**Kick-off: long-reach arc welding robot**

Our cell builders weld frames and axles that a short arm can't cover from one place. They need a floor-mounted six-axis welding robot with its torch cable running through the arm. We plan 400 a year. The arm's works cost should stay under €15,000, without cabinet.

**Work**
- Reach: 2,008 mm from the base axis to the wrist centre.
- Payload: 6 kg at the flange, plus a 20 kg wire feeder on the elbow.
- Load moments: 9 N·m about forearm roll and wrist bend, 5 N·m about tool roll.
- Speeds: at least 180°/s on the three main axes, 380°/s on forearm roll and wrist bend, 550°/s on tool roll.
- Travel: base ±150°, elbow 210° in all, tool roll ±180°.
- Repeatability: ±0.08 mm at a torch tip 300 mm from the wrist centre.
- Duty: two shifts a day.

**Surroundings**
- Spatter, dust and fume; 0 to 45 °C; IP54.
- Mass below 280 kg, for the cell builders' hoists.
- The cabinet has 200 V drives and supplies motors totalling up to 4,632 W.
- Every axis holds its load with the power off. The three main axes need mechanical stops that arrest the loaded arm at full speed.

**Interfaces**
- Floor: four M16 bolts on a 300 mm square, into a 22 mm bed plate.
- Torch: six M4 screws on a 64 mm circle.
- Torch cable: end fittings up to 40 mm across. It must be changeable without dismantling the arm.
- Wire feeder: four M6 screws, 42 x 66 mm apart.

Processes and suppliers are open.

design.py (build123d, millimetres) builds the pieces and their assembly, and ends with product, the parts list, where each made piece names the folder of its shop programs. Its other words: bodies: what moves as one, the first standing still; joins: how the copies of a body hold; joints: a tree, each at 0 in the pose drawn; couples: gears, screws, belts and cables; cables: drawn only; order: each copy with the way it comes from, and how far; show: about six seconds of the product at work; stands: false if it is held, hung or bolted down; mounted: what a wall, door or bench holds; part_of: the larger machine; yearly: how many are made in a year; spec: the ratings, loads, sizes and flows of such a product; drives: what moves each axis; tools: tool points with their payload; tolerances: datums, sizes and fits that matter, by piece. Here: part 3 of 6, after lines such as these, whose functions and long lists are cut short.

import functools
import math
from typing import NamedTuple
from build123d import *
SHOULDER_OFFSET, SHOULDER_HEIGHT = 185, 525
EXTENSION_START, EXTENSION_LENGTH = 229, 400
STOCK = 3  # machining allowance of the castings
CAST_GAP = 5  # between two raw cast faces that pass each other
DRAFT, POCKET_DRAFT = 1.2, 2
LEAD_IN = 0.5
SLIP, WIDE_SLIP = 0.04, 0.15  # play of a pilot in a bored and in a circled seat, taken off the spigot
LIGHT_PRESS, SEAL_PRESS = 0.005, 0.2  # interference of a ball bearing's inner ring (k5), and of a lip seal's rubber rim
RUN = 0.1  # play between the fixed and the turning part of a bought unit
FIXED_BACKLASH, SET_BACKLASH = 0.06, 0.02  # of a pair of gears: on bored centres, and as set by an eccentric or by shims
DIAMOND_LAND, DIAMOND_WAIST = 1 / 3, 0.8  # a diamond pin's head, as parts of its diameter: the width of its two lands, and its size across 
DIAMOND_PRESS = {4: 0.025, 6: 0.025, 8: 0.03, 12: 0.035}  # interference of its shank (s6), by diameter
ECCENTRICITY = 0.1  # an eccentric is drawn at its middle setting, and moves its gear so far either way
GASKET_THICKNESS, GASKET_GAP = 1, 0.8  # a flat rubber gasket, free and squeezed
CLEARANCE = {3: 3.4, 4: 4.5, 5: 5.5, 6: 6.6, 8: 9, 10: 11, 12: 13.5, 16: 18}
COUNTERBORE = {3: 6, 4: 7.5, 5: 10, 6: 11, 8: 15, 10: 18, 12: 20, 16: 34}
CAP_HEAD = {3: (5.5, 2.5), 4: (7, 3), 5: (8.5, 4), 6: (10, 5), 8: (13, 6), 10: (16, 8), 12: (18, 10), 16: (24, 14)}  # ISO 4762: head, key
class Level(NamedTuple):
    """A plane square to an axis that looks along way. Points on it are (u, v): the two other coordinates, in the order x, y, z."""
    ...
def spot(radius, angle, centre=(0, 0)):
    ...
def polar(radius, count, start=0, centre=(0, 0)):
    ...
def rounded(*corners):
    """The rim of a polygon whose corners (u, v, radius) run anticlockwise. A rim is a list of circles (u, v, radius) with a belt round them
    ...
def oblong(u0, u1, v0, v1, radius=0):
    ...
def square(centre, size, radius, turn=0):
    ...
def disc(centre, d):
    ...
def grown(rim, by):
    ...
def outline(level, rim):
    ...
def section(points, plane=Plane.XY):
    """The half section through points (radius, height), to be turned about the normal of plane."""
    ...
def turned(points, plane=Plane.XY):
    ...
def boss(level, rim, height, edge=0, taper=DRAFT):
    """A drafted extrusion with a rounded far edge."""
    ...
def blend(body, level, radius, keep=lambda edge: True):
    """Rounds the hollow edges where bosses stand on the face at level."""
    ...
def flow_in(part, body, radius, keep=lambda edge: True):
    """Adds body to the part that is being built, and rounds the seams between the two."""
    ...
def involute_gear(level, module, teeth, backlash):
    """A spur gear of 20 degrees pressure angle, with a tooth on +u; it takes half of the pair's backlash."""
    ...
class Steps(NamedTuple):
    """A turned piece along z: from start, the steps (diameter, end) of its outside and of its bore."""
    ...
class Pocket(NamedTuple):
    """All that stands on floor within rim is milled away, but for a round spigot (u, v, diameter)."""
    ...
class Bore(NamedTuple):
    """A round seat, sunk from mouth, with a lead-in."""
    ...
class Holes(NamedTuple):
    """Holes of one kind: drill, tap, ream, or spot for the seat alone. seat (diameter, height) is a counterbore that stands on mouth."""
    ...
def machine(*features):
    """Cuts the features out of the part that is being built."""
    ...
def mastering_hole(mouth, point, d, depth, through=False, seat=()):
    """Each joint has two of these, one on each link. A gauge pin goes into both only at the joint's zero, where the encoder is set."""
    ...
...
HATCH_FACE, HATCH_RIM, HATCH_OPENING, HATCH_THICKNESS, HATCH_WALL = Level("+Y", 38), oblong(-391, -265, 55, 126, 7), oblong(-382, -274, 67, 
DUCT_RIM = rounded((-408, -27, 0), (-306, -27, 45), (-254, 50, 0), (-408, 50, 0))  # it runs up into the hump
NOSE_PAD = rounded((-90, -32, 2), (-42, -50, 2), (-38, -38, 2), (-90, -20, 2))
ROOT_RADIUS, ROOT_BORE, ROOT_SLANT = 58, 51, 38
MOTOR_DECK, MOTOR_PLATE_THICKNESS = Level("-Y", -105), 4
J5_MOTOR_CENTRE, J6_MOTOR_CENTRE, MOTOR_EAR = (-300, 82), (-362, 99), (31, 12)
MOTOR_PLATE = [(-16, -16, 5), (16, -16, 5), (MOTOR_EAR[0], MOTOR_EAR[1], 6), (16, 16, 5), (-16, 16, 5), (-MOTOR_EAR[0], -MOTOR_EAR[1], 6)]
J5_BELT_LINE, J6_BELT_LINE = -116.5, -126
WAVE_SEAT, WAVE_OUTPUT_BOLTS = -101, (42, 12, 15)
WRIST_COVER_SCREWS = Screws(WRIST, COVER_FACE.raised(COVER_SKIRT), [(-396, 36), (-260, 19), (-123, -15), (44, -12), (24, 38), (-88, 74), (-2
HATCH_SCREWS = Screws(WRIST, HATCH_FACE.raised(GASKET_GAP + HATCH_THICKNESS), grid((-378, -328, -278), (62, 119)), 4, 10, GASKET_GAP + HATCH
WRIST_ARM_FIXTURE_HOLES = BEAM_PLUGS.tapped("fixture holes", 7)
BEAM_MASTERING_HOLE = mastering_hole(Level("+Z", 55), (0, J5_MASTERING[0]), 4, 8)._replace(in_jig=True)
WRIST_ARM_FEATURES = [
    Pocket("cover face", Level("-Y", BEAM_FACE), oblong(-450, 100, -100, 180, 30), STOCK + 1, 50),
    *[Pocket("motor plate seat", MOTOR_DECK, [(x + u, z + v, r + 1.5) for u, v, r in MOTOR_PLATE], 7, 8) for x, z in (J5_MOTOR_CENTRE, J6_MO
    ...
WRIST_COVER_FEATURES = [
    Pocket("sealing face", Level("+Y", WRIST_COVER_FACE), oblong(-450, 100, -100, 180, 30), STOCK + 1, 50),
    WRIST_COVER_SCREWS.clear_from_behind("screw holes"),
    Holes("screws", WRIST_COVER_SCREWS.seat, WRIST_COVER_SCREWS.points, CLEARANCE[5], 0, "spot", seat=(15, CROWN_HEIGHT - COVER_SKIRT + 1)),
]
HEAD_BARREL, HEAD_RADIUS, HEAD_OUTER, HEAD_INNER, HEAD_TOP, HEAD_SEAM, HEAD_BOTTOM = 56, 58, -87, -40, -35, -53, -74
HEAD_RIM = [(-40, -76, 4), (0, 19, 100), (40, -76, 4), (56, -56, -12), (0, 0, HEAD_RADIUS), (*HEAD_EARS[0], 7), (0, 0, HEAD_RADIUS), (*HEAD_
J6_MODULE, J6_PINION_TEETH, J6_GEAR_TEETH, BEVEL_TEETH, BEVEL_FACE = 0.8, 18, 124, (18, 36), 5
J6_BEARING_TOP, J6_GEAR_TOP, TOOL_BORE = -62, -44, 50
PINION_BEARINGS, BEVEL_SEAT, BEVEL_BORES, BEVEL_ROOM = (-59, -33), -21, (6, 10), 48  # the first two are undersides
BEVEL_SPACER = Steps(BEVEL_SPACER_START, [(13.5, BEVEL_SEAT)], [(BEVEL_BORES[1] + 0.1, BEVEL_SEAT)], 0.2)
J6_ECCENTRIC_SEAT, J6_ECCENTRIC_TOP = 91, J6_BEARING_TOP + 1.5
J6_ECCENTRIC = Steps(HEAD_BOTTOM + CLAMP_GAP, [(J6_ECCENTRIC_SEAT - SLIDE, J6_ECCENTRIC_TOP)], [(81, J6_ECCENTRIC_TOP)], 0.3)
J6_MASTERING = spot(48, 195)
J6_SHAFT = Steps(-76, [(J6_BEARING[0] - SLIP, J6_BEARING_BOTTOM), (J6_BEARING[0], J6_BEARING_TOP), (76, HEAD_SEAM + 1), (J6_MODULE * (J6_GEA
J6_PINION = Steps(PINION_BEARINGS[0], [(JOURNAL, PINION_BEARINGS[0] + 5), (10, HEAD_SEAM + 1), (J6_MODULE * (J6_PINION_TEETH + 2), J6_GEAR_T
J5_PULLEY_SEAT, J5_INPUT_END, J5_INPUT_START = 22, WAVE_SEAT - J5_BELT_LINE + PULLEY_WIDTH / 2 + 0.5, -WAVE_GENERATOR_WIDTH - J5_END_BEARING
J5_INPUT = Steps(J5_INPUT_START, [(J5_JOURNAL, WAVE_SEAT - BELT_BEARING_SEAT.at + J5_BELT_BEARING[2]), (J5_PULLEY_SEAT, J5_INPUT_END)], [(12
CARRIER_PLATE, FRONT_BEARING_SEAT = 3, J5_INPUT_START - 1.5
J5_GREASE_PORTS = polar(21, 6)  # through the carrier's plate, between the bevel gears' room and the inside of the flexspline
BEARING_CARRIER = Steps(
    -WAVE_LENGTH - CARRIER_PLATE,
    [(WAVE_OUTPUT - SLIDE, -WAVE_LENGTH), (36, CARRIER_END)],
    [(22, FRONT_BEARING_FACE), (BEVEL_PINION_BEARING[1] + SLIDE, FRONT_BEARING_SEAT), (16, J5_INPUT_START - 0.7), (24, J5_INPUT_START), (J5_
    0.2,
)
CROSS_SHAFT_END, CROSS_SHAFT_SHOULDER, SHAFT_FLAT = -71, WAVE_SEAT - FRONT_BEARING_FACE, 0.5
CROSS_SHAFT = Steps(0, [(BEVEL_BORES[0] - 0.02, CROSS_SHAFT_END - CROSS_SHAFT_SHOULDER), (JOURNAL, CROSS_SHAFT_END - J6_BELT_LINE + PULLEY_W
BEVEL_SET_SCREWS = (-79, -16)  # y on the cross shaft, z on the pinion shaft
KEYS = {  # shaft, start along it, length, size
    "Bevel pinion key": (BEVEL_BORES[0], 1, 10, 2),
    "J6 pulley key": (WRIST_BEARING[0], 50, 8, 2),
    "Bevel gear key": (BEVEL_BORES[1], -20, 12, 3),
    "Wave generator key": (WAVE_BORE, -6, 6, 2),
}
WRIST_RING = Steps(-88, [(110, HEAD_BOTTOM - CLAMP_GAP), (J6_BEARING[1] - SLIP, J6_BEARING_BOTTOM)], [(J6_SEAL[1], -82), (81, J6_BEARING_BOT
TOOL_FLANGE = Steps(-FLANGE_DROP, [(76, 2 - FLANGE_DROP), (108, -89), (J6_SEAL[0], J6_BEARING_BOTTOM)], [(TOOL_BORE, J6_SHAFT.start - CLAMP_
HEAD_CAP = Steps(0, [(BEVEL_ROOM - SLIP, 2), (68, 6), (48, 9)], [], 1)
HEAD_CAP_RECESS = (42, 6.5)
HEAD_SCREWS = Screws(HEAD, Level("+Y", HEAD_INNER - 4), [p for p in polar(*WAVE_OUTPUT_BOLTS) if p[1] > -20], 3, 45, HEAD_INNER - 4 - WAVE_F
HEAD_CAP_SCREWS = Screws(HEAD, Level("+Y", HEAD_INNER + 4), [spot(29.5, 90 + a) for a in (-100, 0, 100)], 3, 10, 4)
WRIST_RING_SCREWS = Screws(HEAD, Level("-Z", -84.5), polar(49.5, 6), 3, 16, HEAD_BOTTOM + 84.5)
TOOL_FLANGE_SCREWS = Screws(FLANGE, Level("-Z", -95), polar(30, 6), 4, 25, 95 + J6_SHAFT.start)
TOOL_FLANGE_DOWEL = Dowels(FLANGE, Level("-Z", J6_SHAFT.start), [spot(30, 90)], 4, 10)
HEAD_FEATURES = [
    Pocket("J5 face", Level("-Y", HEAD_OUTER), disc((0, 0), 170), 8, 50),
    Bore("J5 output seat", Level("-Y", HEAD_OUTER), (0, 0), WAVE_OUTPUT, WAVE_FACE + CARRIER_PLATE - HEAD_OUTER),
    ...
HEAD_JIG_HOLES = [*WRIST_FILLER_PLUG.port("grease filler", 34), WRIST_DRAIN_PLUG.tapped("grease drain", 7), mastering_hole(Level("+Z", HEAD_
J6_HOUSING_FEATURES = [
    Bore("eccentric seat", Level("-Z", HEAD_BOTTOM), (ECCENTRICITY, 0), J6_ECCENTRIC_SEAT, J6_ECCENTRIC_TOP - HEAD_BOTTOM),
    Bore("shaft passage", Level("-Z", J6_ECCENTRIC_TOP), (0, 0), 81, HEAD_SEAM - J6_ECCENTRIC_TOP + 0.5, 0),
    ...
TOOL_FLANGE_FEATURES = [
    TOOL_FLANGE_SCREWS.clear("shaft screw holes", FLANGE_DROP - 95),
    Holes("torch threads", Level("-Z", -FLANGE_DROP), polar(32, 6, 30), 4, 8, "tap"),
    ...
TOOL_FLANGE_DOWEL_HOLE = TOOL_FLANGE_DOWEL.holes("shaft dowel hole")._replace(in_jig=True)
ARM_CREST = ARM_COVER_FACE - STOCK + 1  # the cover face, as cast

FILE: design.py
def harness_groove(by=0):
    """The groove for the harness and the recesses for its saddles; by takes in the wall round them."""
    top = Level("+Y", ARM_CREST - 1)
    grooves = [boss(top, grown(oblong(HARNESS_LINE - half, HARNESS_LINE + half, z0, z1, 16), by), floor + by - top.at, 8 + by, POCKET_DRAFT) for half, z0, z1, floor in HARNESS_GROOVES]
    return grooves + [boss(top, grown(rim, by), SADDLE_RECESS_FLOOR + by - top.at, 2 + by, POCKET_DRAFT) for rim in SADDLE_RECESSES]


@functools.cache
def lower_arm_skin():
    outer, inner, crest = Level("-Y", ARM_PARTING), Level("+Y", ARM_PARTING), ARM_CREST
    flank = rounded((-130, -120, 0), (-130, 880, 0), (J3_HUB_RIM, 880, 0), (J3_HUB_RIM, 738, 110), (crest, 640, 110), (crest, 135, 160), (J2_HUB_RIM, 30, 160), (J2_HUB_RIM, -120, 0))
    top = Level("+Y", crest - 1)
    with BuildPart() as back:
        add(boss(inner, ARM_RIM, ARM_INNER_FACE - ARM_PARTING, 3))
        hub, (low, high) = ARM_PARTING + STOCK, ARM_BACK_SLOPE
        extrude(outline(Level("+X", -150), rounded((hub, -120, 0), (ARM_INNER_FACE + 2, -120, 0), (ARM_INNER_FACE + 2, high + 10, 0), (hub, low, 0))), 300, mode=Mode.SUBTRACT)
        add(boss(Level("-Y", ARM_INNER_FACE), disc((0, 0), J2_REDUCER.nose + 3), ARM_INNER_FACE - hub, taper=POCKET_DRAFT), mode=Mode.SUBTRACT)
        add(boss(inner, disc(J3_ON_ARM, 2 * J3_HUB_RADIUS - 1), J3_HUB_FACE.at + STOCK - ARM_PARTING))
        add(boss(Level("-Y", J3_HUB_FACE.at + STOCK + 1), disc(J3_ON_ARM, 128), 19, 4, POCKET_DRAFT), mode=Mode.SUBTRACT)
        add([boss(inner, pad, 20, 1) for pad in (ARM_STOP_PAD, ARM_BUFFER_PAD)])
    with BuildPart() as bay:
        start, end, rise = J2_BAY_RAMP
        extrude(outline(top, J2_BAY), J2_BAY_FLOOR - top.at + 5, taper=POCKET_DRAFT)
        floor = rounded((top.at - 1, -120, 0), (J2_BAY_FLOOR, -120, 0), (J2_BAY_FLOOR, start, 300), (J2_BAY_FLOOR - rise, end, 0), (top.at - 1, end, 0))
        extrude(outline(Level("+X", -150), floor), 300, mode=Mode.INTERSECT)
        fillet([e for e in bay.edges() if min(v.Y for v in e.vertices()) > top.at + 1 and abs(e.tangent_at().X) < 0.99999], 4)
    with BuildPart() as arm:
        extrude(outline(outer, ARM_RIM), ARM_PARTING - crest + 2, taper=DRAFT)
        extrude(outline(Level("+X", -150), flank), 300, mode=Mode.INTERSECT)
        fillet([e for e in arm.edges() if max(v.Y for v in e.vertices()) < ARM_PARTING - 1 and abs(e.tangent_at().X) < 0.99999], 3)
        add([bay.part, boss(top, J3_BAY, J3_BAY_FLOOR - top.at, 4, POCKET_DRAFT)], mode=Mode.SUBTRACT)
        for groove in harness_groove():
            add(groove, mode=Mode.SUBTRACT)
        add(boss(Level("-Y", -158), disc(J2_HUB_PLUG.points[0], 21), 10, taper=10))
        add([boss(Level("-Y", -159), pad, 4.5, taper=10) for pad in SCREW_PADS])
        add(boss(Level("-Y", -143), disc(J3_HUB_PLUG.points[0], 22), 6, taper=10))
        add([boss(outer, ARM_STOP_PAD, 3, 1), boss(outer, ARM_BUFFER_PAD, 16, 1)])
        add(back.part)
    return arm.part


@functools.cache
def lower_arm_room():
    roof = Level("+Y", ARM_COVER_FACE)
    with BuildPart() as room:
        add(boss(Level("-Y", ARM_PARTING), ARM_CELL, ARM_PARTING - ARM_COVER_FACE - ARM_SKIN, 4))
        add(boss(Level("+Y", ARM_PARTING), ARM_CELL, ARM_INNER_FACE - ARM_SKIN - ARM_PARTING, 4))
        add(boss(Level("-Y", ARM_CELL_TOE_DEPTH[0]), ARM_CELL_TOE, ARM_CELL_TOE_DEPTH[0] - ARM_CELL_TOE_DEPTH[1], 4))
        for wall in harness_groove(ARM_SKIN):
            add(wall, mode=Mode.SUBTRACT)
        for x, z in ARM_COVER_SCREWS.points:  # the front bosses reach from the groove to the wall
            add(boss(roof, oblong(HARNESS_LINE, x + 22, z - 15, z + 15, 8) if x > 0 else disc((x, z), 22), 22, 6, POCKET_DRAFT), mode=Mode.SUBTRACT)
        for centre, d, face in ARM_WINDOWS:
            extrude(outline(Level("-Y", face + ARM_SKIN + 2), disc(centre, d)), ARM_SKIN + 2 + STOCK + 1)
    return room.part


def make_lower_arm():
    with BuildPart() as arm:
        add(lower_arm_skin())
        add(lower_arm_room(), mode=Mode.SUBTRACT)
        machine(ARM_FIXTURE_HOLES, *ARM_FEATURES, ARM_BUFFER_SCREW.tapped("buffer thread"))
    return arm.part


@functools.cache
def elbow_skin():
    near, far = Level("-Y", 0), Level("+Y", 0)
    with BuildPart() as cheek:
        add(boss(near, CHEEK_RIM, -CHEEK_FACE, 4))
        add(boss(far, CHEEK_RIM, CHEEK_BACK))
        add(boss(near, oblong(-124, -98, -126, -107, 3), -ARM_INNER_FACE - CAST_GAP, 1))  # lug for an optional stop
        add(boss(Level("-Y", CHEEK_FACE + 5), oblong(26, 52, -305, -289, 3), 12, 1))  # index lug
    with BuildPart() as drum:
        add(cast_flange(disc((0, 0), 2 * J4_DRUM_RADIUS), 138, J4_FRONT.at + 2))
        split(bisect_by=far.plane())
    with BuildPart() as box:
        loft([outline(near, ELBOW_BOX), outline(LID_FACE.raised(STOCK), LID_RIM)], ruled=True)
        flow_in(box, boss(near, oblong(130, 184, -144, -100, 6), 166, 1.5), 5, lambda edge: edge.center().Y < -1)  # buffer block
    with BuildPart() as cove:  # where the box stands on the cheek
        add(box.part)
        extrude(outline(Level("+Y", CHEEK_FACE), oblong(0, 260, -200, 120)), 10)
        blend(cove.part, Level("-Y", CHEEK_FACE), 4.5)
        add(boss(Level("-Y", CHEEK_FACE + 5), grown(CHEEK_RIM, -6), 12), mode=Mode.INTERSECT)
    with BuildPart() as skin:
        add(box.part)
        add(cheek.part)
        add(cove.part)
        for window in (rounded((120, -208, 7), (168, -148, 7), (120, -148, 7)), rounded((-94, -166, 7), (-56, -120, 7), (-104, -120, 7))):
            add(boss(Level("+Y", CHEEK_FACE - 5), window, 44, 3, POCKET_DRAFT), mode=Mode.SUBTRACT)
        add(boss(far, GEAR_CASE, GEAR_CASE_WIDTH, 12))
        add(boss(Level("-Y", GEAR_CASE_WIDTH + 1), oblong(120, 188, -122, -42, 16), 19, 4, 10), mode=Mode.SUBTRACT)
        add(boss(J4_DRAIN_PLUG.seat.raised(-11), disc(J4_DRAIN_PLUG.points[0], 26), 13, taper=10))
        add(drum.part)
        add(boss(far, oblong(51, 160, -52, 79, 12), 52, 8))  # wiring room
    return skin.part


@functools.cache
def elbow_room():
    lid = Level("+Y", LID_FACE.at - STOCK - 1)
    with BuildPart() as room:
        add(boss(lid, BOX_MOUTH, BOX_FLOOR.at - lid.at, 6, POCKET_DRAFT))
        add([boss(FEEDER_SEAT.flipped(), disc(foot, 18), 21, 3) for foot in FEEDER_FEET], mode=Mode.SUBTRACT)
        for x, z in LID_SCREWS.points:
            add(boss(lid, disc((x, z), 18), 34, 6, POCKET_DRAFT), mode=Mode.SUBTRACT)
        add(boss(Level("+Y", -100), oblong(70, 132, -58, 65, 14), 90, 8, 0.5))
        add(boss(Level("+Y", -30), oblong(71, 129, -18, 68, 14), 72, 8, 0.5))
        add(boss(Level("+Y", -100), rounded((128, -109, 12), (186, -109, 20), (195, -73, 10), (118, -73, 10)), 98, 8, 0.5))
        add(boss(Level("+Y", -71), oblong(106, 170, -135, -86, 12), 79, 8, 0.5))
        add(boss(Level("+Y", -100), oblong(126, 172, 40, 64, 10), 38, 8, 0.5))
        add(boss(lid, square(ELBOW_NOTCH, HARNESS_NOTCH, 14, ELBOW_NOTCH_ANGLE), ELBOW_NOTCH_FLOOR - lid.at, 12, POCKET_DRAFT))
        add(turned([(0, 45), (32, 45), (32, 125), (39, 125), (39, 150), (46, 150), (46, 160), (57, 160), (57, 215), (0, 215)], Level("+X", 0).plane()))
        add(turned([(0, 80), (28, 80), (28, 110), (34, 113), (34, PINION_ROOM_END), (0, PINION_ROOM_END)], Level("+X", 0).plane(*J4_MOTOR_CENTRE)))
    return room.part


@functools.cache
def elbow_j3_room():
    with BuildPart() as room:
        add(turned([(0, -86), (77, -86), (77, -72), (61, -72), (61, -52), (55, -52), (55, -32), (43, -32), (43, 10), (0, 10)], Level("+Y", 0).plane(*J3_AXIS)))
        for port in J3_GREASE_PORTS:  # grease galleries
            extrude(outline(Level("+Y", -45), [(*J3_AXIS, 6), (*port, 6)]), 11)
        for rim in CHEEK_POCKETS:
            add(boss(Level("-Y", 10), rim, 38, 4, POCKET_DRAFT))
        add(boss(Level("-Y", -20), disc(spot(104, 28, J3_AXIS), 26), 34, 8, POCKET_DRAFT))
    return room.part


def make_elbow():
    with BuildPart() as elbow:
        add(elbow_skin())
        add([elbow_room(), elbow_j3_room()], mode=Mode.SUBTRACT)
        machine(*ELBOW_FIXTURE_HOLES, *ELBOW_FEATURES, *ELBOW_JIG_HOLES)
    return elbow.part


def cast_flange(rim, x0, x1):
    """A flange across the forearm, at least x0 to x1 thick, with draft to both sides of y = 0."""
    spare = 80 * math.tan(math.radians(DRAFT))
    with BuildPart() as flange:
        extrude(outline(Level("+X", x0 - 5), rim), x1 - x0 + 10)
        lens = rounded((x0, -80, 0), (x1, -80, 0), (x1 + spare, 0, 0), (x1, 80, 0), (x0, 80, 0), (x0 - spare, 0, 0))
        extrude(outline(Level("+Z", -150), lens), 300, mode=Mode.INTERSECT)
    return flange.part


@functools.cache
def extension_skin():
    with BuildPart() as skin:
        ends = Level("+X", FLANGE_THICKNESS + 0.5), Level("-X", EXTENSION_LENGTH - FLANGE_THICKNESS - 0.5)
        extrude(outline(ends[0].raised(-2), TUBE_RIM), ends[1].at - ends[0].at + 4)
        for end in ends:
            extrude(outline(end, grown(TUBE_RIM, 8)), -5)
            blend(skin.part, end, 7.5)
        add(cast_flange(REAR_FLANGE, -2, FLANGE_THICKNESS + 1))
        add(cast_flange(FRONT_FLANGE, EXTENSION_LENGTH - FLANGE_THICKNESS - 1, EXTENSION_LENGTH + 2))
        add(boss(Level("-Y", 0), oblong(8, EAR_HEIGHT + 1, 89, 112, 5), 73, 3))  # ear
        add(boss(Level("+Y", 0), oblong(8, EAR_HEIGHT + 1, 89, 112, 5), 4, 3))
        cover_seat = rounded((TUBE_FLAT - 2, -42, 1), (TUBE_FLAT + 3, -43, 1), (TUBE_FLAT + 3, TUBE_RIDGE - 1, 1), (TUBE_TOP_CORNER[0] + 6, TUBE_TOP_CORNER[1] - 1, 0.3), (TUBE_TOP_CORNER[0] - 3.5, TUBE_TOP_CORNER[1] - 1.5, 1), (TUBE_FLAT - 2, TUBE_RIDGE + 0.6, 1))
        extrude(outline(Level("+X", TUBE_COVER_START), cover_seat), TUBE_COVER_LENGTH)
    return skin.part


@functools.cache
def extension_room():
    inside = [(0, 0, TUBE_RADIUS - TUBE_WALL), (-33, 45, 8), (-40, 34, 8), (-40, -33, 8)]
    with BuildPart() as room:
        extrude(outline(Level("+X", 20), inside), EXTENSION_LENGTH - 40)
        extrude(outline(Level("+X", -8), disc((0, 0), J4_PILOT - 10)), EXTENSION_LENGTH + 16)
        extrude(outline(Level("-Y", -30), TUBE_WINDOW), 34)
        extrude(outline(SHELF, oblong(*SHELF_ENDS, -TUBE_RADIUS, TUBE_RADIUS)), -SHELF_THICKNESS, mode=Mode.SUBTRACT)
    return room.part


def make_extension():
    with BuildPart() as extension:
        add(extension_skin())
        add(extension_room(), mode=Mode.SUBTRACT)
        machine(*EXTENSION_FEATURES)
        with Locations(SLOPE):
            machine(*SLOPE_FEATURES)
    return extension.part


@functools.cache
def wrist_arm_skin():
    outer, inner = Level("-Y", BEAM_INSIDE), Level("+Y", BEAM_INSIDE)
    depth = BEAM_INSIDE - BEAM_FACE + STOCK
    with BuildPart() as duct:
        extrude(outline(Level("-Y", -30), DUCT_RIM), 100)
        split(bisect_by=Plane((0, -108, 30), z_dir=(0, 2, 1)))
        fillet(duct.faces().sort_by(Axis((0, 0, 0), (0, 2, 1)))[0].edges().filter_by(lambda e: e.center().Z < 40 and e.center().X > WRIST_ROOT + 10), 12)
        split(bisect_by=Plane((0, -107, 0), z_dir=(0, 1, 0)))
    with BuildPart() as root:
        extrude(outline(Level("+X", WRIST_ROOT + 5), disc((0, 0), 2 * ROOT_RADIUS)), 170)
        flange = cast_flange(FRONT_FLANGE, WRIST_ROOT - 2, WRIST_ROOT + FLANGE_THICKNESS + 1)
        flow_in(root, flange, 7)
        add(duct.part)
        slant = Plane((-338, 0, 0), z_dir=Vector(1, math.tan(math.radians(ROOT_SLANT)), -0.3))
        split(bisect_by=slant, keep=Keep.BOTTOM)
        add(flange)
        extrude(outline(Level("-X", WRIST_ROOT), disc((0, 0), J4_PILOT + 6)), 7)  # spigot
    with BuildPart() as skin:
        add(boss(outer, grown(BEAM_RIM, 5.5), depth, taper=10))
        for screw in WRIST_COVER_SCREWS.points[3:5]:
            add(boss(outer, disc(screw, 16.5), depth))
        add(boss(inner, HUMP_RIM, HUMP_END - BEAM_INSIDE, 8))
        add(boss(HATCH_FACE.raised(-HATCH_WALL), grown(HATCH_RIM, 1), HATCH_WALL + STOCK))
        add(boss(outer, NOSE_PAD, 12, 1))
        add(root.part)
    return skin.part


@functools.cache
def wrist_arm_room():
    face = Level("+Y", BEAM_FACE - STOCK - 1)
    with BuildPart() as room:
        add(boss(face, grown(BEAM_RIM, -BEAM_WALL), 8, taper=POCKET_DRAFT))
        with BuildPart(mode=Mode.PRIVATE) as channel:
            add(boss(face, grown(BEAM_RIM, -BEAM_WALL - 0.5), BEAM_INSIDE - 7 - face.at, taper=POCKET_DRAFT))
            add(boss(face, rounded((-256, -60, 8), (-72, -60, 8), (-60, 150, 8), (-256, 150, 8)), 40, taper=POCKET_DRAFT), mode=Mode.INTERSECT)
        add(channel.part)
        for screw in WRIST_COVER_SCREWS.points:
            extrude(outline(face, disc(screw, 13)), 40, mode=Mode.SUBTRACT)
        add(boss(face.raised(9).flipped(), disc((0, 0), J5_BELT_BEARING[1] + 14), 4.8, taper=10), mode=Mode.SUBTRACT)  # bearing boss
        add(boss(Level("+Y", MOTOR_DECK.at + 9), rounded((-398, 53, 10), (-288, 53, 24), (-246, 67, 10), (-246, 120, 10), (-398, 125, 10)), HUMP_END - 7 - MOTOR_DECK.at - 9, 5, 0.3))
        for (x, z), low, high in ((J5_MOTOR_CENTRE, 22, 33), (J6_MOTOR_CENTRE, 33, 22)):
            extrude(outline(Level("+Y", MOTOR_DECK.at - 4), oblong(x - 24, x + 24, z - low, z + high, 3)), 16)
        extrude(outline(HATCH_FACE.raised(-HATCH_WALL - 2), HATCH_OPENING), HATCH_WALL + STOCK + 4)
        extrude(outline(Level("+Y", -38), oblong(WRIST_ROOT + 8, WRIST_ROOT + 50, 33, 66, 4)), 40)  # well for the leads
        extrude(outline(Level("+X", WRIST_ROOT + 5), disc(BACK_BOLT, 24)), 22, mode=Mode.SUBTRACT)
    return room.part


@functools.cache
def wrist_arm_bore():
    r = ROOT_BORE / 2
    with BuildPart() as bore:
        add(turned([(0, WRIST_ROOT - 12), (r, WRIST_ROOT - 12), (r, WRIST_ROOT + 45), (44, WRIST_ROOT + 90), (44, WRIST_ROOT + 175), (0, WRIST_ROOT + 175)], Level("+X", 0).plane()))
        add(boss(Level("-X", WRIST_ROOT + 92), [(-64, -5, 9), (8, -12, 35), (-78, 8, 10)], 72, 8, 0.5))  # lightens the root
    return bore.part


def make_wrist_arm():
    with BuildPart() as arm:
        add(wrist_arm_skin())
        add([wrist_arm_room(), wrist_arm_bore()], mode=Mode.SUBTRACT)
        machine(WRIST_ARM_FIXTURE_HOLES, *WRIST_ARM_FEATURES, BEAM_MASTERING_HOLE)
    return arm.part


def cover_loft(rows):
    """A body through rows: height above the sealing face, part of the way from the beam's rim to the crown's, and offset."""
    between = lambda part, by: [tuple(a + (b - a) * part for a, b in zip(p, q)) for p, q in zip(grown(BEAM_RIM, by), grown(CROWN_RIM, by))]
    loft([outline(COVER_FACE.raised(up), between(part, by)) for up, part, by in rows], ruled=True)


@functools.cache
def wrist_cover_skin():
    with BuildPart() as skin:
        cover_loft([(1 - STOCK, 0, 0.3), (COVER_SKIRT - 1, 0, -0.1), (COVER_SKIRT + 2, 0.06, 0), (CROWN_HEIGHT - 1.5, 0.86, 0), (CROWN_HEIGHT, 1, -1)])
        for screw in WRIST_COVER_SCREWS.points[3:5]:
            add(boss(COVER_FACE.raised(1 - STOCK), disc(screw, 14.5), COVER_SKIRT + STOCK + 1))
    return skin.part


@functools.cache
def wrist_cover_room():
    with BuildPart() as room:
        cover_loft([(-STOCK, 0, -5), (COVER_SKIRT - 1, 0, -5.5), (CROWN_HEIGHT - COVER_WALL, 0.86, -3.5)])
        for screw in WRIST_COVER_SCREWS.points:
            add(boss(COVER_FACE.raised(CROWN_HEIGHT).flipped(), disc(screw, 22), CROWN_HEIGHT + STOCK + 1, taper=POCKET_DRAFT), mode=Mode.SUBTRACT)
    return room.part


def make_wrist_cover():
    with BuildPart() as cover:
        add(wrist_cover_skin())
        add(wrist_cover_room(), mode=Mode.SUBTRACT)
        machine(*WRIST_COVER_FEATURES)
    return cover.part


@functools.cache
def head_casting():
    with BuildPart() as ring:
        extrude(outline(Level("+Z", HEAD_SEAM - 7), HEAD_RIM), HEAD_TOP - HEAD_SEAM + 7)
        fillet(ring.faces().sort_by(Axis.Z)[-1].edges(), 3)
        lens = rounded((-70, HEAD_SEAM - 2, 0), (0, HEAD_SEAM - 4, 0), (70, HEAD_SEAM - 2, 0), (70, HEAD_TOP - 1.7, 0), (0, HEAD_TOP - 0.2, 0), (-70, HEAD_TOP - 1.7, 0))
        extrude(outline(Level("+Y", -100), lens), 200, mode=Mode.INTERSECT)
    with BuildPart() as head:
        extrude(outline(Level("+Y", HEAD_OUTER - 6), disc((0, 0), 2 * HEAD_BARREL)), HEAD_INNER - HEAD_OUTER + 10)
        fillet(head.edges().sort_by(Axis.Y)[-1], 9)
        lens = rounded((-70, HEAD_OUTER - 1.5, 0), (0, HEAD_OUTER - 3.5, 0), (70, HEAD_OUTER - 1.5, 0), (70, HEAD_INNER + 1, 0), (0, HEAD_INNER + 3, 0), (-70, HEAD_INNER + 1, 0))
        extrude(outline(Level("+Z", -100), lens), 200, mode=Mode.INTERSECT)
        add(ring.part)
    return head.part


def make_head():
    with BuildPart() as head:
        add(head_casting())
        machine(*HEAD_FEATURES, *HEAD_JIG_HOLES)
    return head.part


# ---------------------------------------------------------------- Turned and milled pieces

BENCH = Level("+Z", 0)


def make_turned(steps):
    with BuildPart() as piece:
        revolve(section(steps.profile), Axis.Z)
    return piece.part


def make_j1_tube():
    return make_turned(J1_TUBE)

STOP_PIN_OUTSIDE = [
    ((STOP_PIN_ROOT - STOP_PIN_PLAY) / 2 - 1, -STOP_PIN_DEPTH), ((STOP_PIN_ROOT - STOP_PIN_PLAY) / 2, 1 - STOP_PIN_DEPTH), ((STOP_PIN_ROOT - STOP_PIN_PLAY) / 2, 0),
    (STOP_PIN_TIP / 2, STOP_PIN_TAPER), (STOP_PIN_TIP / 2, STOP_PIN_HEIGHT - 1), (STOP_PIN_TIP / 2 - 1, STOP_PIN_HEIGHT),
]
STOP_PIN_FEATURES = [Pocket("flat for the set screw", Level("-X", STOP_PIN_FLAT - (STOP_PIN_ROOT - STOP_PIN_PLAY) / 2), oblong(-14, 14, -STOP_PIN_DEPTH / 2 - 6, -STOP_PIN_DEPTH / 2 + 6, 5.5), STOP_PIN_FLAT + 0.5, 10)]


def make_stop_pin():
    with BuildPart() as pin:
        revolve(section([*STOP_PIN_OUTSIDE, (0, STOP_PIN_HEIGHT), (0, -STOP_PIN_DEPTH)]), Axis.Z)
        machine(*STOP_PIN_FEATURES)
    return pin.part


CAP_FEATURES = [
    Pocket("underside", BENCH.flipped(), grown(CAP_RIM, 4), CAP_SPIGOT, 16, (0, 0, J1_SEAL[1] - WIDE_SLIP)),
    Bore("grommet hole", Level("-Z", -CAP_SPIGOT), (0, 0), CAP_BORE, CAP_SPIGOT + CAP_THICKNESS + 0.5, 0),
    Holes("screw holes", BENCH.flipped(), CAP_SCREWS.points, CLEARANCE[CAP_SCREWS.d], CAP_THICKNESS, through=True),
]


def make_cable_cap():
    with BuildPart() as cap:
        extrude(outline(BENCH.raised(-CAP_SPIGOT), CAP_RIM), CAP_SPIGOT + CAP_THICKNESS)
        machine(*CAP_FEATURES)
    return cap.part


def cut_teeth(module, teeth, z0, z1, backlash):
    """Cuts the tooth gaps between z0 and z1 out of the blank that is being built."""
    start = Level("+Z", z0)
    extrude(outline(start, disc((0, 0), module * (teeth + 6))).make_holes([involute_gear(start, module, teeth, backlash).outer_wire()]), z1 - z0, dir=(0, 0, 1), mode=Mode.SUBTRACT)


def make_j1_pinion():
    with BuildPart() as pinion:
        revolve(section(J1_PINION.profile), Axis.Z)
        cut_teeth(J1_MODULE, J1_PINION_TEETH, -1, J1_PINION.outside[0][1] + 1, FIXED_BACKLASH)
        extrude(outline(BENCH, oblong(0, J1_MOTOR.shaft / 2 + KEYWAY_DEPTH, -J1_MOTOR.key / 2, J1_MOTOR.key / 2)), J1_PINION_LENGTH, mode=Mode.SUBTRACT)
    return pinion.part


POST_OUTSIDE = [
    ((POST_SPIGOT - SLIP) / 2 - LEAD_IN, -POST_SPIGOT_LENGTH), ((POST_SPIGOT - SLIP) / 2, LEAD_IN - POST_SPIGOT_LENGTH), ((POST_SPIGOT - SLIP) / 2, 0),
    (POST_ROOT / 2 - LEAD_IN, 0), (POST_ROOT / 2, LEAD_IN), (POST_ROOT / 2, 3), (POST_TIP / 2, POST_LENGTH - LEAD_IN), (POST_TIP / 2 - LEAD_IN, POST_LENGTH),
]


def make_stop_post():
    with BuildPart() as post:
        revolve(section([*POST_OUTSIDE, (CLEARANCE[8] / 2, POST_LENGTH), (CLEARANCE[8] / 2, -POST_SPIGOT_LENGTH)]), Axis.Z)
    return post.part


def make_battery_box():
    with BuildPart() as tub:
        extrude(outline(BENCH, BATTERY_FLANGE), BATTERY_TOP)
        extrude(outline(BENCH, grown(BATTERY_ROOM, BATTERY_WALL)), BATTERY_BOTTOM)
        machine(*BATTERY_BOX_FEATURES, GLAND_THREAD)
    return tub.part


DOG_FEATURES = [Holes("screw holes", BENCH, [(0, y) for _, y in DOG_SCREWS.points], CLEARANCE[DOG_SCREWS.d], DOG_SCREWS.grip, through=True)]


def make_stop_dog():
    with BuildPart() as dog:
        extrude(outline(Level("+X", -DOG_WIDTH / 2), DOG_RIM), DOG_WIDTH)
        machine(*DOG_FEATURES)
    return dog.part


J4_SHAFT_FEATURES = [Holes("flange threads", Level("+Z", J4_SHAFT_END), J4_FLANGE_SCREWS.points, 5, 11, "tap"), J4_DOWEL.seats("dowel hole")._replace(mouth=Level("+Z", J4_SHAFT_END))]
J4_ECCENTRIC_FEATURES = [
    Bore("gearbox seat", BENCH.flipped(), (ECCENTRICITY, 0), GEARBOX_BODY, J4_ECCENTRIC_WIDTH + 0.5),
    Holes("screw holes", BENCH.flipped(), polar(GEARBOX_BOLTS[0], J4_ECCENTRIC_HOLES, GEARBOX_BOLTS[2] - J4_ECCENTRIC_TURN, (ECCENTRICITY, 0)), CLEARANCE[GEARBOX_SCREWS.d], J4_ECCENTRIC_WIDTH, through=True),
]
J4_PINION_FEATURES = [Holes("screw holes", Level("+Z", J4_PINION_SCREWS.grip), polar(*GEARBOX_OUTPUT_BOLTS), CLEARANCE[5], J4_PINION_SCREWS.grip, through=True, seat=(COUNTERBORE[5], 6))]
J4_RETAINER_FEATURES = [
    Holes("screw holes", Level("+Z", J4_RETAINER_SCREWS.seat.at - J4_BEARING_END), J4_RETAINER_SCREWS.points, CLEARANCE[4], J4_RETAINER_SCREWS.grip, through=True, seat=(COUNTERBORE[4], 4)),
    mastering_hole(Level("+Z", J4_RETAINER.outside[-1][1]), J4_MASTERING, 5, 7, True),
]
SLEEVE_HOLDER_FEATURES = [Holes("screw holes", Level("-Z", 0), SLEEVE_HOLDER_SCREWS.points, CLEARANCE[4], SLEEVE_HOLDER_SCREWS.grip, through=True)]


def make_j4_shaft():
    with BuildPart() as shaft:
        revolve(section(J4_SHAFT.profile), Axis.Z)
        cut_teeth(J4_MODULE, J4_GEAR_TEETH, J4_GEAR_START - 1, J4_SHAFT.outside[1][1] + 1, SET_BACKLASH)
        machine(*J4_SHAFT_FEATURES)
    return shaft.part


def make_j4_pinion():
    with BuildPart() as pinion:
        revolve(section(J4_PINION.profile), Axis.Z)
        cut_teeth(J4_MODULE, J4_PINION_TEETH, -1, J4_PINION.outside[0][1] + 1, SET_BACKLASH)
        machine(*J4_PINION_FEATURES)
    return pinion.part


def make_j4_eccentric():
    with BuildPart() as ring:
        revolve(section(J4_ECCENTRIC.profile), Axis.Z)
        machine(*J4_ECCENTRIC_FEATURES)
    return ring.part


def make_j4_liner():
    return make_turned(J4_LINER)


def make_j4_collar():
    return make_turned(J4_COLLAR)


def make_j4_retainer():
    with BuildPart() as retainer:
        revolve(section(J4_RETAINER.profile), Axis.Z)
        machine(*J4_RETAINER_FEATURES)
    return retainer.part


def make_j4_plate():
    with BuildPart() as plate:
        extrude(outline(Level("+X", -J4_PLATE_THICKNESS), REAR_FLANGE), J4_PLATE_THICKNESS + 3)
        machine(*J4_PLATE_FEATURES)
    return plate.part


def make_sleeve():
    with BuildPart() as sleeve:
        revolve(section([*SLEEVE_PROFILE, (SLEEVE_BORE / 2, SLEEVE_LENGTH), (SLEEVE_BORE / 2, 0)]), Axis.Z)
    return sleeve.part


def make_sleeve_holder():
    with BuildPart() as holder:
        revolve(section(SLEEVE_HOLDER.profile), Axis.Z)
        machine(*SLEEVE_HOLDER_FEATURES)
    return holder.part


def shaft_flat(name, d, z):
    """A flat for a set screw."""
    return Pocket(name, Level("+X", d / 2 - SHAFT_FLAT), oblong(-8, 8, z - 2.5, z + 2.5, 2.2), 1, 4)


def key_rim(size, length, start=0):
    return [(0, start + size / 2, size / 2), (0, start + length - size / 2, size / 2)]


def keyway(key):
    """It lies opposite the set screw, which only keeps the hub from sliding."""
    d, start, length, size = KEYS[key]
    return Pocket(f"{key}way", Level("-X", KEY_DEPTH[size] - d / 2), key_rim(size, length, start), KEY_DEPTH[size] + 0.5, size)


J5_INPUT_FEATURES = [shaft_flat("flat for the pulley", J5_PULLEY_SEAT, WAVE_SEAT - J5_BELT_LINE), keyway("Wave generator key")]
BEARING_CARRIER_FEATURES = [
    Holes("screw holes", Level("-Z", BEARING_CARRIER.start), HEAD_SCREWS.points, CLEARANCE[HEAD_SCREWS.d], CARRIER_PLATE, through=True),
    Holes("grease ports", Level("-Z", BEARING_CARRIER.start), J5_GREASE_PORTS, GREASE_HOLE, CARRIER_PLATE, through=True),
]
CROSS_SHAFT_FEATURES = [shaft_flat("flat for the bevel pinion", BEVEL_BORES[0], CROSS_SHAFT_END - BEVEL_SET_SCREWS[0]), shaft_flat("flat for the pulley", WRIST_BEARING[0], CROSS_SHAFT_END - J6_BELT_LINE), keyway("Bevel pinion key"), keyway("J6 pulley key")]
J6_PINION_FEATURES = [shaft_flat("flat for the bevel gear", BEVEL_BORES[1], BEVEL_SET_SCREWS[1]), keyway("Bevel gear key")]
J6_SHAFT_FEATURES = [TOOL_FLANGE_SCREWS.tapped("flange threads"), TOOL_FLANGE_DOWEL.seats("dowel hole")]
J6_ECCENTRIC_FEATURES = [
    Bore("bearing seat", Level("-Z", J6_ECCENTRIC.start), (-ECCENTRICITY, 0), J6_BEARING[1], J6_BEARING_TOP - J6_ECCENTRIC.start),
    *[Pocket("notch", Level("-Z", J6_ECCENTRIC.start + 2), [(side * r, 0, 2) for r in (J6_BEARING[1] / 2 - 3, J6_ECCENTRIC_SEAT / 2 + 3)], 2.5, 4) for side in (-1, 1)],
]
WRIST_RING_FEATURES = [WRIST_RING_SCREWS.clear("screw holes", WRIST_RING_SCREWS.seat.at - WRIST_RING.start), mastering_hole(Level("-Z", WRIST_RING.start), J6_MASTERING, 4, 6)]
HEAD_CAP_FEATURES = [Bore("room for the bevel gear", Level("-Z", 0), (0, 0), *HEAD_CAP_RECESS), Holes("screw holes", Level("-Z", HEAD_CAP.outside[0][1]), HEAD_CAP_SCREWS.points, CLEARANCE[3], HEAD_CAP_SCREWS.grip, through=True)]


def make_j5_input_shaft():
    with BuildPart() as shaft:
        revolve(section(J5_INPUT.profile), Axis.Z)
        machine(*J5_INPUT_FEATURES)
    return shaft.part


def make_bearing_carrier():
    with BuildPart() as carrier:
        revolve(section(BEARING_CARRIER.profile), Axis.Z)
        machine(*BEARING_CARRIER_FEATURES)
    return carrier.part


def make_bevel_spacer():
    return make_turned(BEVEL_SPACER)


def make_j6_eccentric():
    with BuildPart() as ring:
        revolve(section(J6_ECCENTRIC.profile), Axis.Z)
        machine(*J6_ECCENTRIC_FEATURES)
    return ring.part


def make_cross_shaft():
    with BuildPart() as shaft:
        revolve(section(CROSS_SHAFT.profile), Axis.Z)
        machine(*CROSS_SHAFT_FEATURES)
    return shaft.part


def make_j6_pinion():
    with BuildPart() as pinion:
        revolve(section(J6_PINION.profile), Axis.Z)
        cut_teeth(J6_MODULE, J6_PINION_TEETH, HEAD_SEAM, J6_GEAR_TOP + 1, SET_BACKLASH)
        machine(*J6_PINION_FEATURES)
    return pinion.part


def make_j6_shaft():
    with BuildPart() as shaft:
        revolve(section(J6_SHAFT.profile), Axis.Z)
        cut_teeth(J6_MODULE, J6_GEAR_TEETH, HEAD_SEAM, J6_GEAR_TOP + 1, SET_BACKLASH)
        machine(*J6_SHAFT_FEATURES)
    return shaft.part


def make_j6_housing():
    with BuildPart() as housing:
        extrude(outline(Level("+Z", HEAD_BOTTOM), HEAD_RIM), HEAD_SEAM - HEAD_BOTTOM)
        machine(*J6_HOUSING_FEATURES)
    return housing.part


def make_wrist_ring():
    with BuildPart() as ring:
        revolve(section(WRIST_RING.profile), Axis.Z)
        machine(*WRIST_RING_FEATURES)
    return ring.part


def make_tool_flange():
    with BuildPart() as flange:
        revolve(section(TOOL_FLANGE.profile), Axis.Z)
        machine(*TOOL_FLANGE_FEATURES, TOOL_FLANGE_DOWEL_HOLE)
    return flange.part


def make_head_cap():
    with BuildPart() as cap:
        revolve(section(HEAD_CAP.profile), Axis.Z)
        machine(*HEAD_CAP_FEATURES)
    return cap.part


# ---------------------------------------------------------------- Sheet pieces


class Blank(NamedTuple):
    """A flat piece of sheet: its rim, the rims of its cut holes, and the holes that are drilled and tapped afterwards."""

    thickness: float
    rim: list
    holes: list = []
    tapped: list = []


def screw_holes(*sets):
    return [disc(p, CLEARANCE[screws.d]) for screws in sets for p in screws.points]


def sheet_threads(points, d, thickness):
    return Holes("threads", Level("+Z", thickness), points, d, thickness, "tap", True)


def on_connector_plate(points):
    return [(BATTERY_CENTRE[0] + u, BATTERY_CENTRE[1] + v, *radius) for u, v, *radius in points]


CONNECTOR_PLATE_BLANK = Blank(
    CONNECTOR_PLATE_THICKNESS,
    CONNECTOR_PLATE,
    screw_holes(CONNECTOR_PLATE_SCREWS) + [disc(centre, shell.body + 0.7) for centre, shell in CONNECTORS.values()] + [on_connector_plate(grown(BATTERY_ROOM, BATTERY_WALL + 0.5))],
    [sheet_threads(CONNECTOR_SCREWS.points + on_connector_plate(BATTERY_BOX_SCREWS.points), 3, CONNECTOR_PLATE_THICKNESS), sheet_threads(on_connector_plate(BATTERY_LID_SCREWS.points), 4, CONNECTOR_PLATE_THICKNESS)]
    + [Holes("hole for the earth stud", Level("+Z", CONNECTOR_PLATE_THICKNESS), [(-PLATE_STUD[0], PLATE_STUD[1])], PLATE_STUD_SIZE, CONNECTOR_PLATE_THICKNESS, through=True)],
)
BATTERY_LID_BLANK = Blank(BATTERY_LID_THICKNESS, BATTERY_FLANGE, screw_holes(BATTERY_LID_SCREWS))
BATTERY_GASKET_BLANK = Blank(FOAM_THICKNESS, grown(BATTERY_ROOM, FOAM_WIDTH - 0.3), [BATTERY_ROOM])
RATING_PLATE_BLANK = Blank(RATING_PLATE_THICKNESS, RATING_PLATE)
ARM_COVER_BLANK = Blank(ARM_COVER_THICKNESS, ARM_COVER, screw_holes(ARM_COVER_SCREWS, ARM_SADDLE_SCREWS))
LID_BLANK = Blank(LID_THICKNESS, LID_RIM, screw_holes(LID_SCREWS, LID_SADDLE_SCREWS))
HATCH_BLANK = Blank(HATCH_THICKNESS, HATCH_RIM, screw_holes(HATCH_SCREWS))
INDEX_PLATE_BLANK = Blank(INDEX_PLATE_SCREWS.grip, INDEX_PLATE, screw_holes(INDEX_PLATE_SCREWS))
J2_INDEX_PLATE = rounded(*[(SHOULDER_OFFSET + x, y, 0.5) for x, y in ((-J2_INDEX_HALF, -68), (-J2_INDEX_HALF, -100), (-2, -100), (0, -97), (2, -100), (J2_INDEX_HALF, -100), (J2_INDEX_HALF, -68))])
J2_INDEX_BLANK = Blank(J2_INDEX_SCREWS.grip, J2_INDEX_PLATE, screw_holes(J2_INDEX_SCREWS))
BELT_ADJUSTMENT = 1.2
MOTOR_PLATE_BLANK = Blank(MOTOR_PLATE_THICKNESS, MOTOR_PLATE, [disc((0, 0), WRIST_MOTOR.pilot + 0.2)] + [[(s * MOTOR_EAR[0] + u, s * MOTOR_EAR[1], CLEARANCE[4] / 2) for u in (-BELT_ADJUSTMENT, BELT_ADJUSTMENT)] for s in (-1, 1)], [sheet_threads(WRIST_MOTOR.holes, 4, MOTOR_PLATE_THICKNESS)])
GASKET_EYE = 13
# A foam block closes the elbow's harness notch. Each lead has a hole of its own, a quarter smaller than the lead; v counts inward from the lid's face
NOTCH_SEAL_THICKNESS, NOTCH_SEAL_DEPTH, NOTCH_SEAL_SQUEEZE = 6, ELBOW_NOTCH_FLOOR - LID_FACE.at + 1, 0.25
NOTCH_SEAL_SPREAD, NOTCH_SEAL_TURN = 1.2, 14  # of the leads, against their places in the grommet over J1
NOTCH_SEAL_RIM = rounded((-HARNESS_NOTCH / 2 - 1.5, 0, 0), (HARNESS_NOTCH / 2 + 1.5, 0, 0), (HARNESS_NOTCH / 2 - 0.5, NOTCH_SEAL_DEPTH, 12), (0.5 - HARNESS_NOTCH / 2, NOTCH_SEAL_DEPTH, 12))


def make_flat(blank):
    with BuildPart() as piece:
        extrude(outline(BENCH, blank.rim), blank.thickness)
        if blank.holes:
            extrude([outline(BENCH, hole) for hole in blank.holes], blank.thickness, dir=(0, 0, 1), mode=Mode.SUBTRACT)
        if blank.tapped:
            machine(*blank.tapped)
    return piece.part


def make_connector_plate():
    return make_flat(CONNECTOR_PLATE_BLANK)


def make_battery_lid():
    return make_flat(BATTERY_LID_BLANK)


def make_battery_gasket():
    return make_flat(BATTERY_GASKET_BLANK)


def make_rating_plate():
    return make_flat(RATING_PLATE_BLANK)


def make_arm_cover():
    return make_flat(ARM_COVER_BLANK)


def make_elbow_lid():
    return make_flat(LID_BLANK)


def make_hatch():
    return make_flat(HATCH_BLANK)


def make_hatch_gasket():
    return make_flat(Blank(GASKET_THICKNESS, HATCH_RIM, [HATCH_OPENING, *screw_holes(HATCH_SCREWS)]))


def make_index_plate():
    return make_flat(INDEX_PLATE_BLANK)


def make_j2_index_plate():
    return make_flat(J2_INDEX_BLANK)


def make_motor_plate():
    return make_flat(MOTOR_PLATE_BLANK)


def make_gasket(rim, opening, screws):
    with BuildPart() as gasket:
        extrude(outline(BENCH, rim), GASKET_THICKNESS)
        extrude(outline(BENCH, opening), GASKET_THICKNESS, mode=Mode.SUBTRACT)
        extrude([outline(BENCH, disc(p, GASKET_EYE)) for p in screws.points], GASKET_THICKNESS)
        extrude([outline(BENCH, hole) for hole in screw_holes(screws)], GASKET_THICKNESS, mode=Mode.SUBTRACT)
    return gasket.part


def make_connector_gasket():
    return make_gasket(CONNECTOR_PLATE, grown(CONNECTOR_WINDOW, 1), CONNECTOR_PLATE_SCREWS)

def make_elbow_gasket():
    return make_gasket(LID_RIM, BOX_MOUTH, LID_SCREWS)


def make_wrist_gasket():
    return make_gasket(BEAM_RIM, grown(BEAM_RIM, 1 - BEAM_WALL), WRIST_COVER_SCREWS)


def make_notch_seal():
    """The knife slits by which the leads are laid in close by themselves and are left out"""
    middle = (0, ELBOW_HARNESS - LID_FACE.at)
    places = [middle, *polar(LEAD_CIRCLE * NOTCH_SEAL_SPREAD, len(RING_LEADS), NOTCH_SEAL_TURN, middle)]
    return make_flat(Blank(NOTCH_SEAL_THICKNESS, NOTCH_SEAL_RIM, [disc(place, LEADS[name][0] * (1 - NOTCH_SEAL_SQUEEZE)) for name, place in zip(("J3 power", *RING_LEADS), places)]))


def bent_strip(corners, thickness, radius):
    """The rim of a bent strip whose one face runs through corners; the metal lies to the left."""
    ways = [(Vector(*b) - Vector(*a)).normalized() for a, b in zip(corners, corners[1:])]
    near, far = [], []
    for p, a, b in zip(corners, ways[:1] + ways, ways + ways[-1:]):
        turn = a.cross(b).Z
        other = Vector(*p) + Vector(-a.Y - b.Y, a.X + b.X) * (thickness / (1 + a.dot(b)))
        radii = (0, 0) if abs(turn) < 1e-6 else (radius + thickness, radius) if turn > 0 else (radius, radius + thickness)
        near.append((*p, radii[0]))
        far.append((other.X, other.Y, radii[1]))
    return rounded(*near, *far[::-1])


def saddle_line(span):
    """The face of a cable saddle that looks at its cover."""
    inner, foot = span / 2 - 9, span / 2 + 7
    return [(-foot, 0), (-inner, 0), (-inner, SADDLE_HEIGHT), (inner, SADDLE_HEIGHT), (inner, 0), (foot, 0)]


def saddle_holes(span):
    return Holes("holes for the nuts", Level("-Z", 0), polar(span / 2, 2), CLINCH_HOLE, SADDLE_THICKNESS, through=True)


def make_saddle(span=SADDLE_SPAN):
    with BuildPart() as saddle:
        extrude(outline(Level("+Y", -SADDLE_WIDTH / 2), bent_strip(saddle_line(span), SADDLE_THICKNESS, SADDLE_THICKNESS)), SADDLE_WIDTH)
        machine(saddle_holes(span))
    return saddle.part


def make_wide_saddle():
    return make_saddle(WIDE_SADDLE_SPAN)


BRACKET_WIDTH, BRACKET_DROP, BRACKET_REACH = 28, 48, 44
BRACKET_LINE = [(0, -BRACKET_DROP), (0, 0), (-BRACKET_REACH, 0)]
BRACKET_HOLES = (CLAMP_FOOT - BRACKET_SCREW.points[0][1], POST_FACE + 1 - CLAMP_SCREW.points[0][1])  # from the corner, down and out


def make_clamp_bracket():
    with BuildPart() as bracket:
        extrude(outline(Level("+X", -BRACKET_WIDTH / 2), bent_strip(BRACKET_LINE, CLAMP_BRACKET_THICKNESS, CLAMP_BRACKET_THICKNESS)), BRACKET_WIDTH)
        machine(
            Holes("turret screw hole", Level("+Y", 0), [(0, -BRACKET_HOLES[0])], CLEARANCE[BRACKET_SCREW.d], CLAMP_BRACKET_THICKNESS, through=True),
            Holes("clamp screw hole", BENCH, [(0, -BRACKET_HOLES[1])], CLEARANCE[CLAMP_SCREW.d], CLAMP_BRACKET_THICKNESS, through=True),
        )
    return bracket.part


TUBE_COVER_LINE = [(TUBE_FLAT, TUBE_COVER_EDGE), (TUBE_FLAT, TUBE_RIDGE), spot(TUBE_COVER_LEG, 90 - TUBE_SLOPE, (TUBE_FLAT, TUBE_RIDGE))]


def make_tube_cover():
    with BuildPart() as cover:
        extrude(outline(Level("+X", TUBE_COVER_START), bent_strip(TUBE_COVER_LINE, TUBE_COVER_THICKNESS, TUBE_COVER_THICKNESS)), TUBE_COVER_LENGTH)
        machine(TUBE_COVER_SCREWS.clear("side holes"))
        with Locations(SLOPE):
            machine(SLOPE_SCREWS.clear("slope holes"))
    return cover.part


BOARD_BLANK = Blank(BOARD_THICKNESS, oblong(-BOARD_LENGTH / 2, BOARD_LENGTH / 2, -BOARD_WIDTH / 2, BOARD_WIDTH / 2), [disc(p, 3.2) for p in BOARD_HOLES] + [disc(p, 2.65) for centre in CELL_HOLDERS for p in polar(24, 2, -14.5, centre)])


def make_battery_board():
    return make_flat(BOARD_BLANK)


# ---------------------------------------------------------------- Bought parts


def hexagon(level, across):
    return outline(level, [(*p, 0) for p in polar(across / math.sqrt(3), 6)])


@functools.cache
def make_screw(d, length, standard):
    head, key = CAP_HEAD[d]
    tip = min(0.12 * d, 0.6)
    shank = [(0, -length), (d / 2 - tip, -length), (d / 2, tip - length), (d / 2, 0)]
    with BuildPart() as screw:
        if standard in ("ISO4026", "DIN906"):  # a plug's taper is left out
            revolve(section([*shank, (0, 0)]), Axis.Z)
            extrude(hexagon(BENCH, d / 2), -0.4 * min(d, length), mode=Mode.SUBTRACT)
        else:
            revolve(section([*shank, (head / 2, 0), (head / 2, 0.9 * d), (head / 2 - 0.09 * d, d), (0, d)]), Axis.Z)
            extrude(hexagon(BENCH.raised(d), key), -0.55 * d, mode=Mode.SUBTRACT)
    return screw.part


@functools.cache
def make_ring(bore, outside, width, edge=0):
    return make_turned(Steps(0, [(outside, width)], [(bore, width)], edge)) if edge else turned([(bore / 2, 0), (outside / 2, 0), (outside / 2, width), (bore / 2, width)])


@functools.cache
def make_race(bearing, outer):
    """One ring of a rolling bearing; the rolling elements count to the outer ring, as a ridge that runs in the inner ring's raceway"""
    bore, outside, width = bearing
    r0, r1, middle, groove, c = bore / 2, outside / 2, bore / 2 + 0.16 * (outside - bore) + outer * RUN / 2, 0.06 * (outside - bore), 0.3
    raceway = [(middle, 0), (middle, width / 2 - groove), (middle - groove, width / 2), (middle, width / 2 + groove), (middle, width)]
    if outer:
        return turned([(r1 - c, 0), (r1, c), (r1, width - c), (r1 - c, width), *raceway[::-1]])
    return turned([(r0, c), (r0 + c, 0), *raceway, (r0 + c, width), (r0, width - c)])


@functools.cache
def make_lip_seal(seal):
    """Drawn free: its lip and its rim are squeezed when it is fitted."""
    bore, outside, width = seal
    r0, r1, wall = bore / 2 - SEAL_PRESS, (outside + SEAL_PRESS) / 2, min(1.5, (outside - bore) / 6)
    return turned([(r0 + 0.7 * wall, 0), (r1 - 0.5, 0), (r1, 0.5), (r1, width - 0.5), (r1 - 0.5, width), (r1 - wall, width), (r1 - wall, wall), (r0 + 1.5 * wall, wall), (r0 + 1.2 * wall, width - 1), (r0, width - 1), (r0, width - 2)])


def make_wave_washer(washer):
    """Its gap begins at z = 0; it is drawn a little into both faces that it presses on."""
    bore, outside, thickness, gap = washer
    step, bend, low, high = (bore + outside) / 8, (bore + outside) / 16, -0.15, gap + 0.15
    waves = [(k * step, high - thickness - bend, -bend) if k % 2 else (k * step, low + thickness + bend, bend + thickness) for k in range(-2, 3)]
    ends = [(side * 3 * step, high - thickness / 2, thickness / 2) for side in (-1, 1)]
    with BuildPart() as spring:
        extrude(outline(Level("+Y", -outside), [ends[0], *waves, ends[1], *[(u, v, thickness - r) for u, v, r in waves[::-1]]]), 2 * outside)
        revolve(section([(bore / 2, -1), (outside / 2, -1), (outside / 2, gap + 1), (bore / 2, gap + 1)]), Axis.Z, mode=Mode.INTERSECT)
    return spring.part


@functools.cache
def make_o_ring(bore):
    return Solid.make_torus((bore + CORD) / 2, CORD / 2)


def face_groove(bore, z, way):
    """The groove of an O-ring in a face at z that looks along way."""
    r = (bore + CORD) / 2
    return section([(r - GROOVE_WIDTH / 2, z), (r + GROOVE_WIDTH / 2, z), (r + GROOVE_WIDTH / 2, z - way * GROOVE_DEPTH), (r - GROOVE_WIDTH / 2, z - way * GROOVE_DEPTH)])


@functools.cache
def make_dowel(d, length):
    return make_turned(Steps(0, [(d, length)], edge=d / 10))


@functools.cache
def make_diamond_pin(d, length):
    """Its shank is round; its head bears only on two lands, which look along y."""
    head, land, waist = d - SLIP, DIAMOND_LAND * d / 2, DIAMOND_WAIST * d / 2
    corner = math.sqrt(head**2 / 4 - land**2)
    with BuildPart() as pin:
        revolve(section(Steps(0, [(d + DIAMOND_PRESS[d], length / 2), (head, length)], edge=d / 10).profile), Axis.Z)
        for side in (1, -1):
            relief = [(waist, 0), (land, -corner), (land, -d), (d, -d), (d, d), (land, d), (land, corner)]
            extrude(Face(Wire.make_polygon([(side * x, side * y, length / 2) for x, y in relief])), length / 2, dir=(0, 0, 1), mode=Mode.SUBTRACT)
    return pin.part


@functools.cache
def make_key(size, length):
    with BuildPart() as key:
        extrude(outline(Level("-X", 0), key_rim(size, length)), size)
    return key.part


def hub_keyway(key):
    bore, _, _, size = KEYS[key]
    extrude(outline(BENCH.raised(-40), oblong(KEY_DEPTH[size] - size - 0.2 - bore / 2, 0, -size / 2, size / 2)), 80, mode=Mode.SUBTRACT)


@functools.cache
def make_clinch_nut():
    return turned([(2, -0.9), (CLINCH_HOLE / 2, -0.9), (CLINCH_HOLE / 2, 0), (3.95, 0), (3.95, 2), (2, 2)])


def make_clinch_stud():
    """Its flush head is left out"""
    r = PLATE_STUD_SIZE / 2
    return turned([(0, 0), (r, 0), (r, PLATE_STUD_LENGTH - 0.6), (r - 0.6, PLATE_STUD_LENGTH), (0, PLATE_STUD_LENGTH)])


def make_lock_nut():
    with BuildPart() as nut:
        extrude(hexagon(BENCH, 10), 5.2)
        revolve(section([(0, 5.2), (4.7, 5.2), (4, 7), (0, 7)]), Axis.Z)
        extrude(outline(BENCH, disc((0, 0), PLATE_STUD_SIZE)), 7, mode=Mode.SUBTRACT)
    return nut.part


@functools.cache
def make_lug(barrel):
    """An angled ring terminal; its barrel stands beside the ring, on +x."""
    bore, outside, thickness = LUG_RING
    with BuildPart() as lug:
        extrude(outline(BENCH, [(0, 0, outside / 2), (LUG_REACH, 0, barrel / 2 + 0.2)]), thickness)
        extrude(outline(BENCH, disc((LUG_REACH, 0), barrel)), LUG_HEIGHT)
        extrude(outline(BENCH, disc((0, 0), bore)), thickness, mode=Mode.SUBTRACT)
    return lug.part


def make_gland():
    with BuildPart() as gland:
        revolve(section([(0, -8), (6, -8), (6, 5.5), (8.35, 5.5), (8.35, 16), (6, 22), (0, 22)]), Axis.Z)
        extrude(hexagon(BENCH, 15), 3.5)
        revolve(section([(0, -8), (3.5, -8), (3.5, 14), (1.5, 14), (1.5, 22), (0, 22)]), Axis.Z, mode=Mode.SUBTRACT)
    return gland.part


def motor_frame(motor):
    """The motor's square body with its corners notched for the screws."""
    half, notch = motor.frame / 2, motor.bolt_circle / 2 / math.sqrt(2) - CAP_HEAD[motor.screw][0] / 2 - 1.5
    quarter = [(half, notch, motor.frame / 60), (notch, notch, motor.frame / 25), (notch, half, motor.frame / 60)]
    return rounded(*[(*spot(math.hypot(u, v), math.degrees(math.atan2(v, u)) + 90 * k), r) for k in range(4) for u, v, r in quarter])


def socket_size(motor):
    """Width and height of a motor's sockets and plugs."""
    return {130: (26, 10), 110: (22, 9), 60: (13, 6), 40: (10, 4)}[motor.frame]


def motor_socket(motor, which):
    (y, z), (d, height) = motor.sockets[which], socket_size(motor)
    extrude(outline(Level("-Y", y + 2), square((0, z), d + 2, 2)), height + 2)
    extrude(outline(Level("-Y", y - 1), keyed(d - 4, (0, z))), height, mode=Mode.SUBTRACT)
    extrude(outline(Level("-Y", y - 1), oblong(-d / 2 + 1.5, d / 2 - 1.5, z - 1, z + 1)), 1.6, mode=Mode.SUBTRACT)  # for the latch
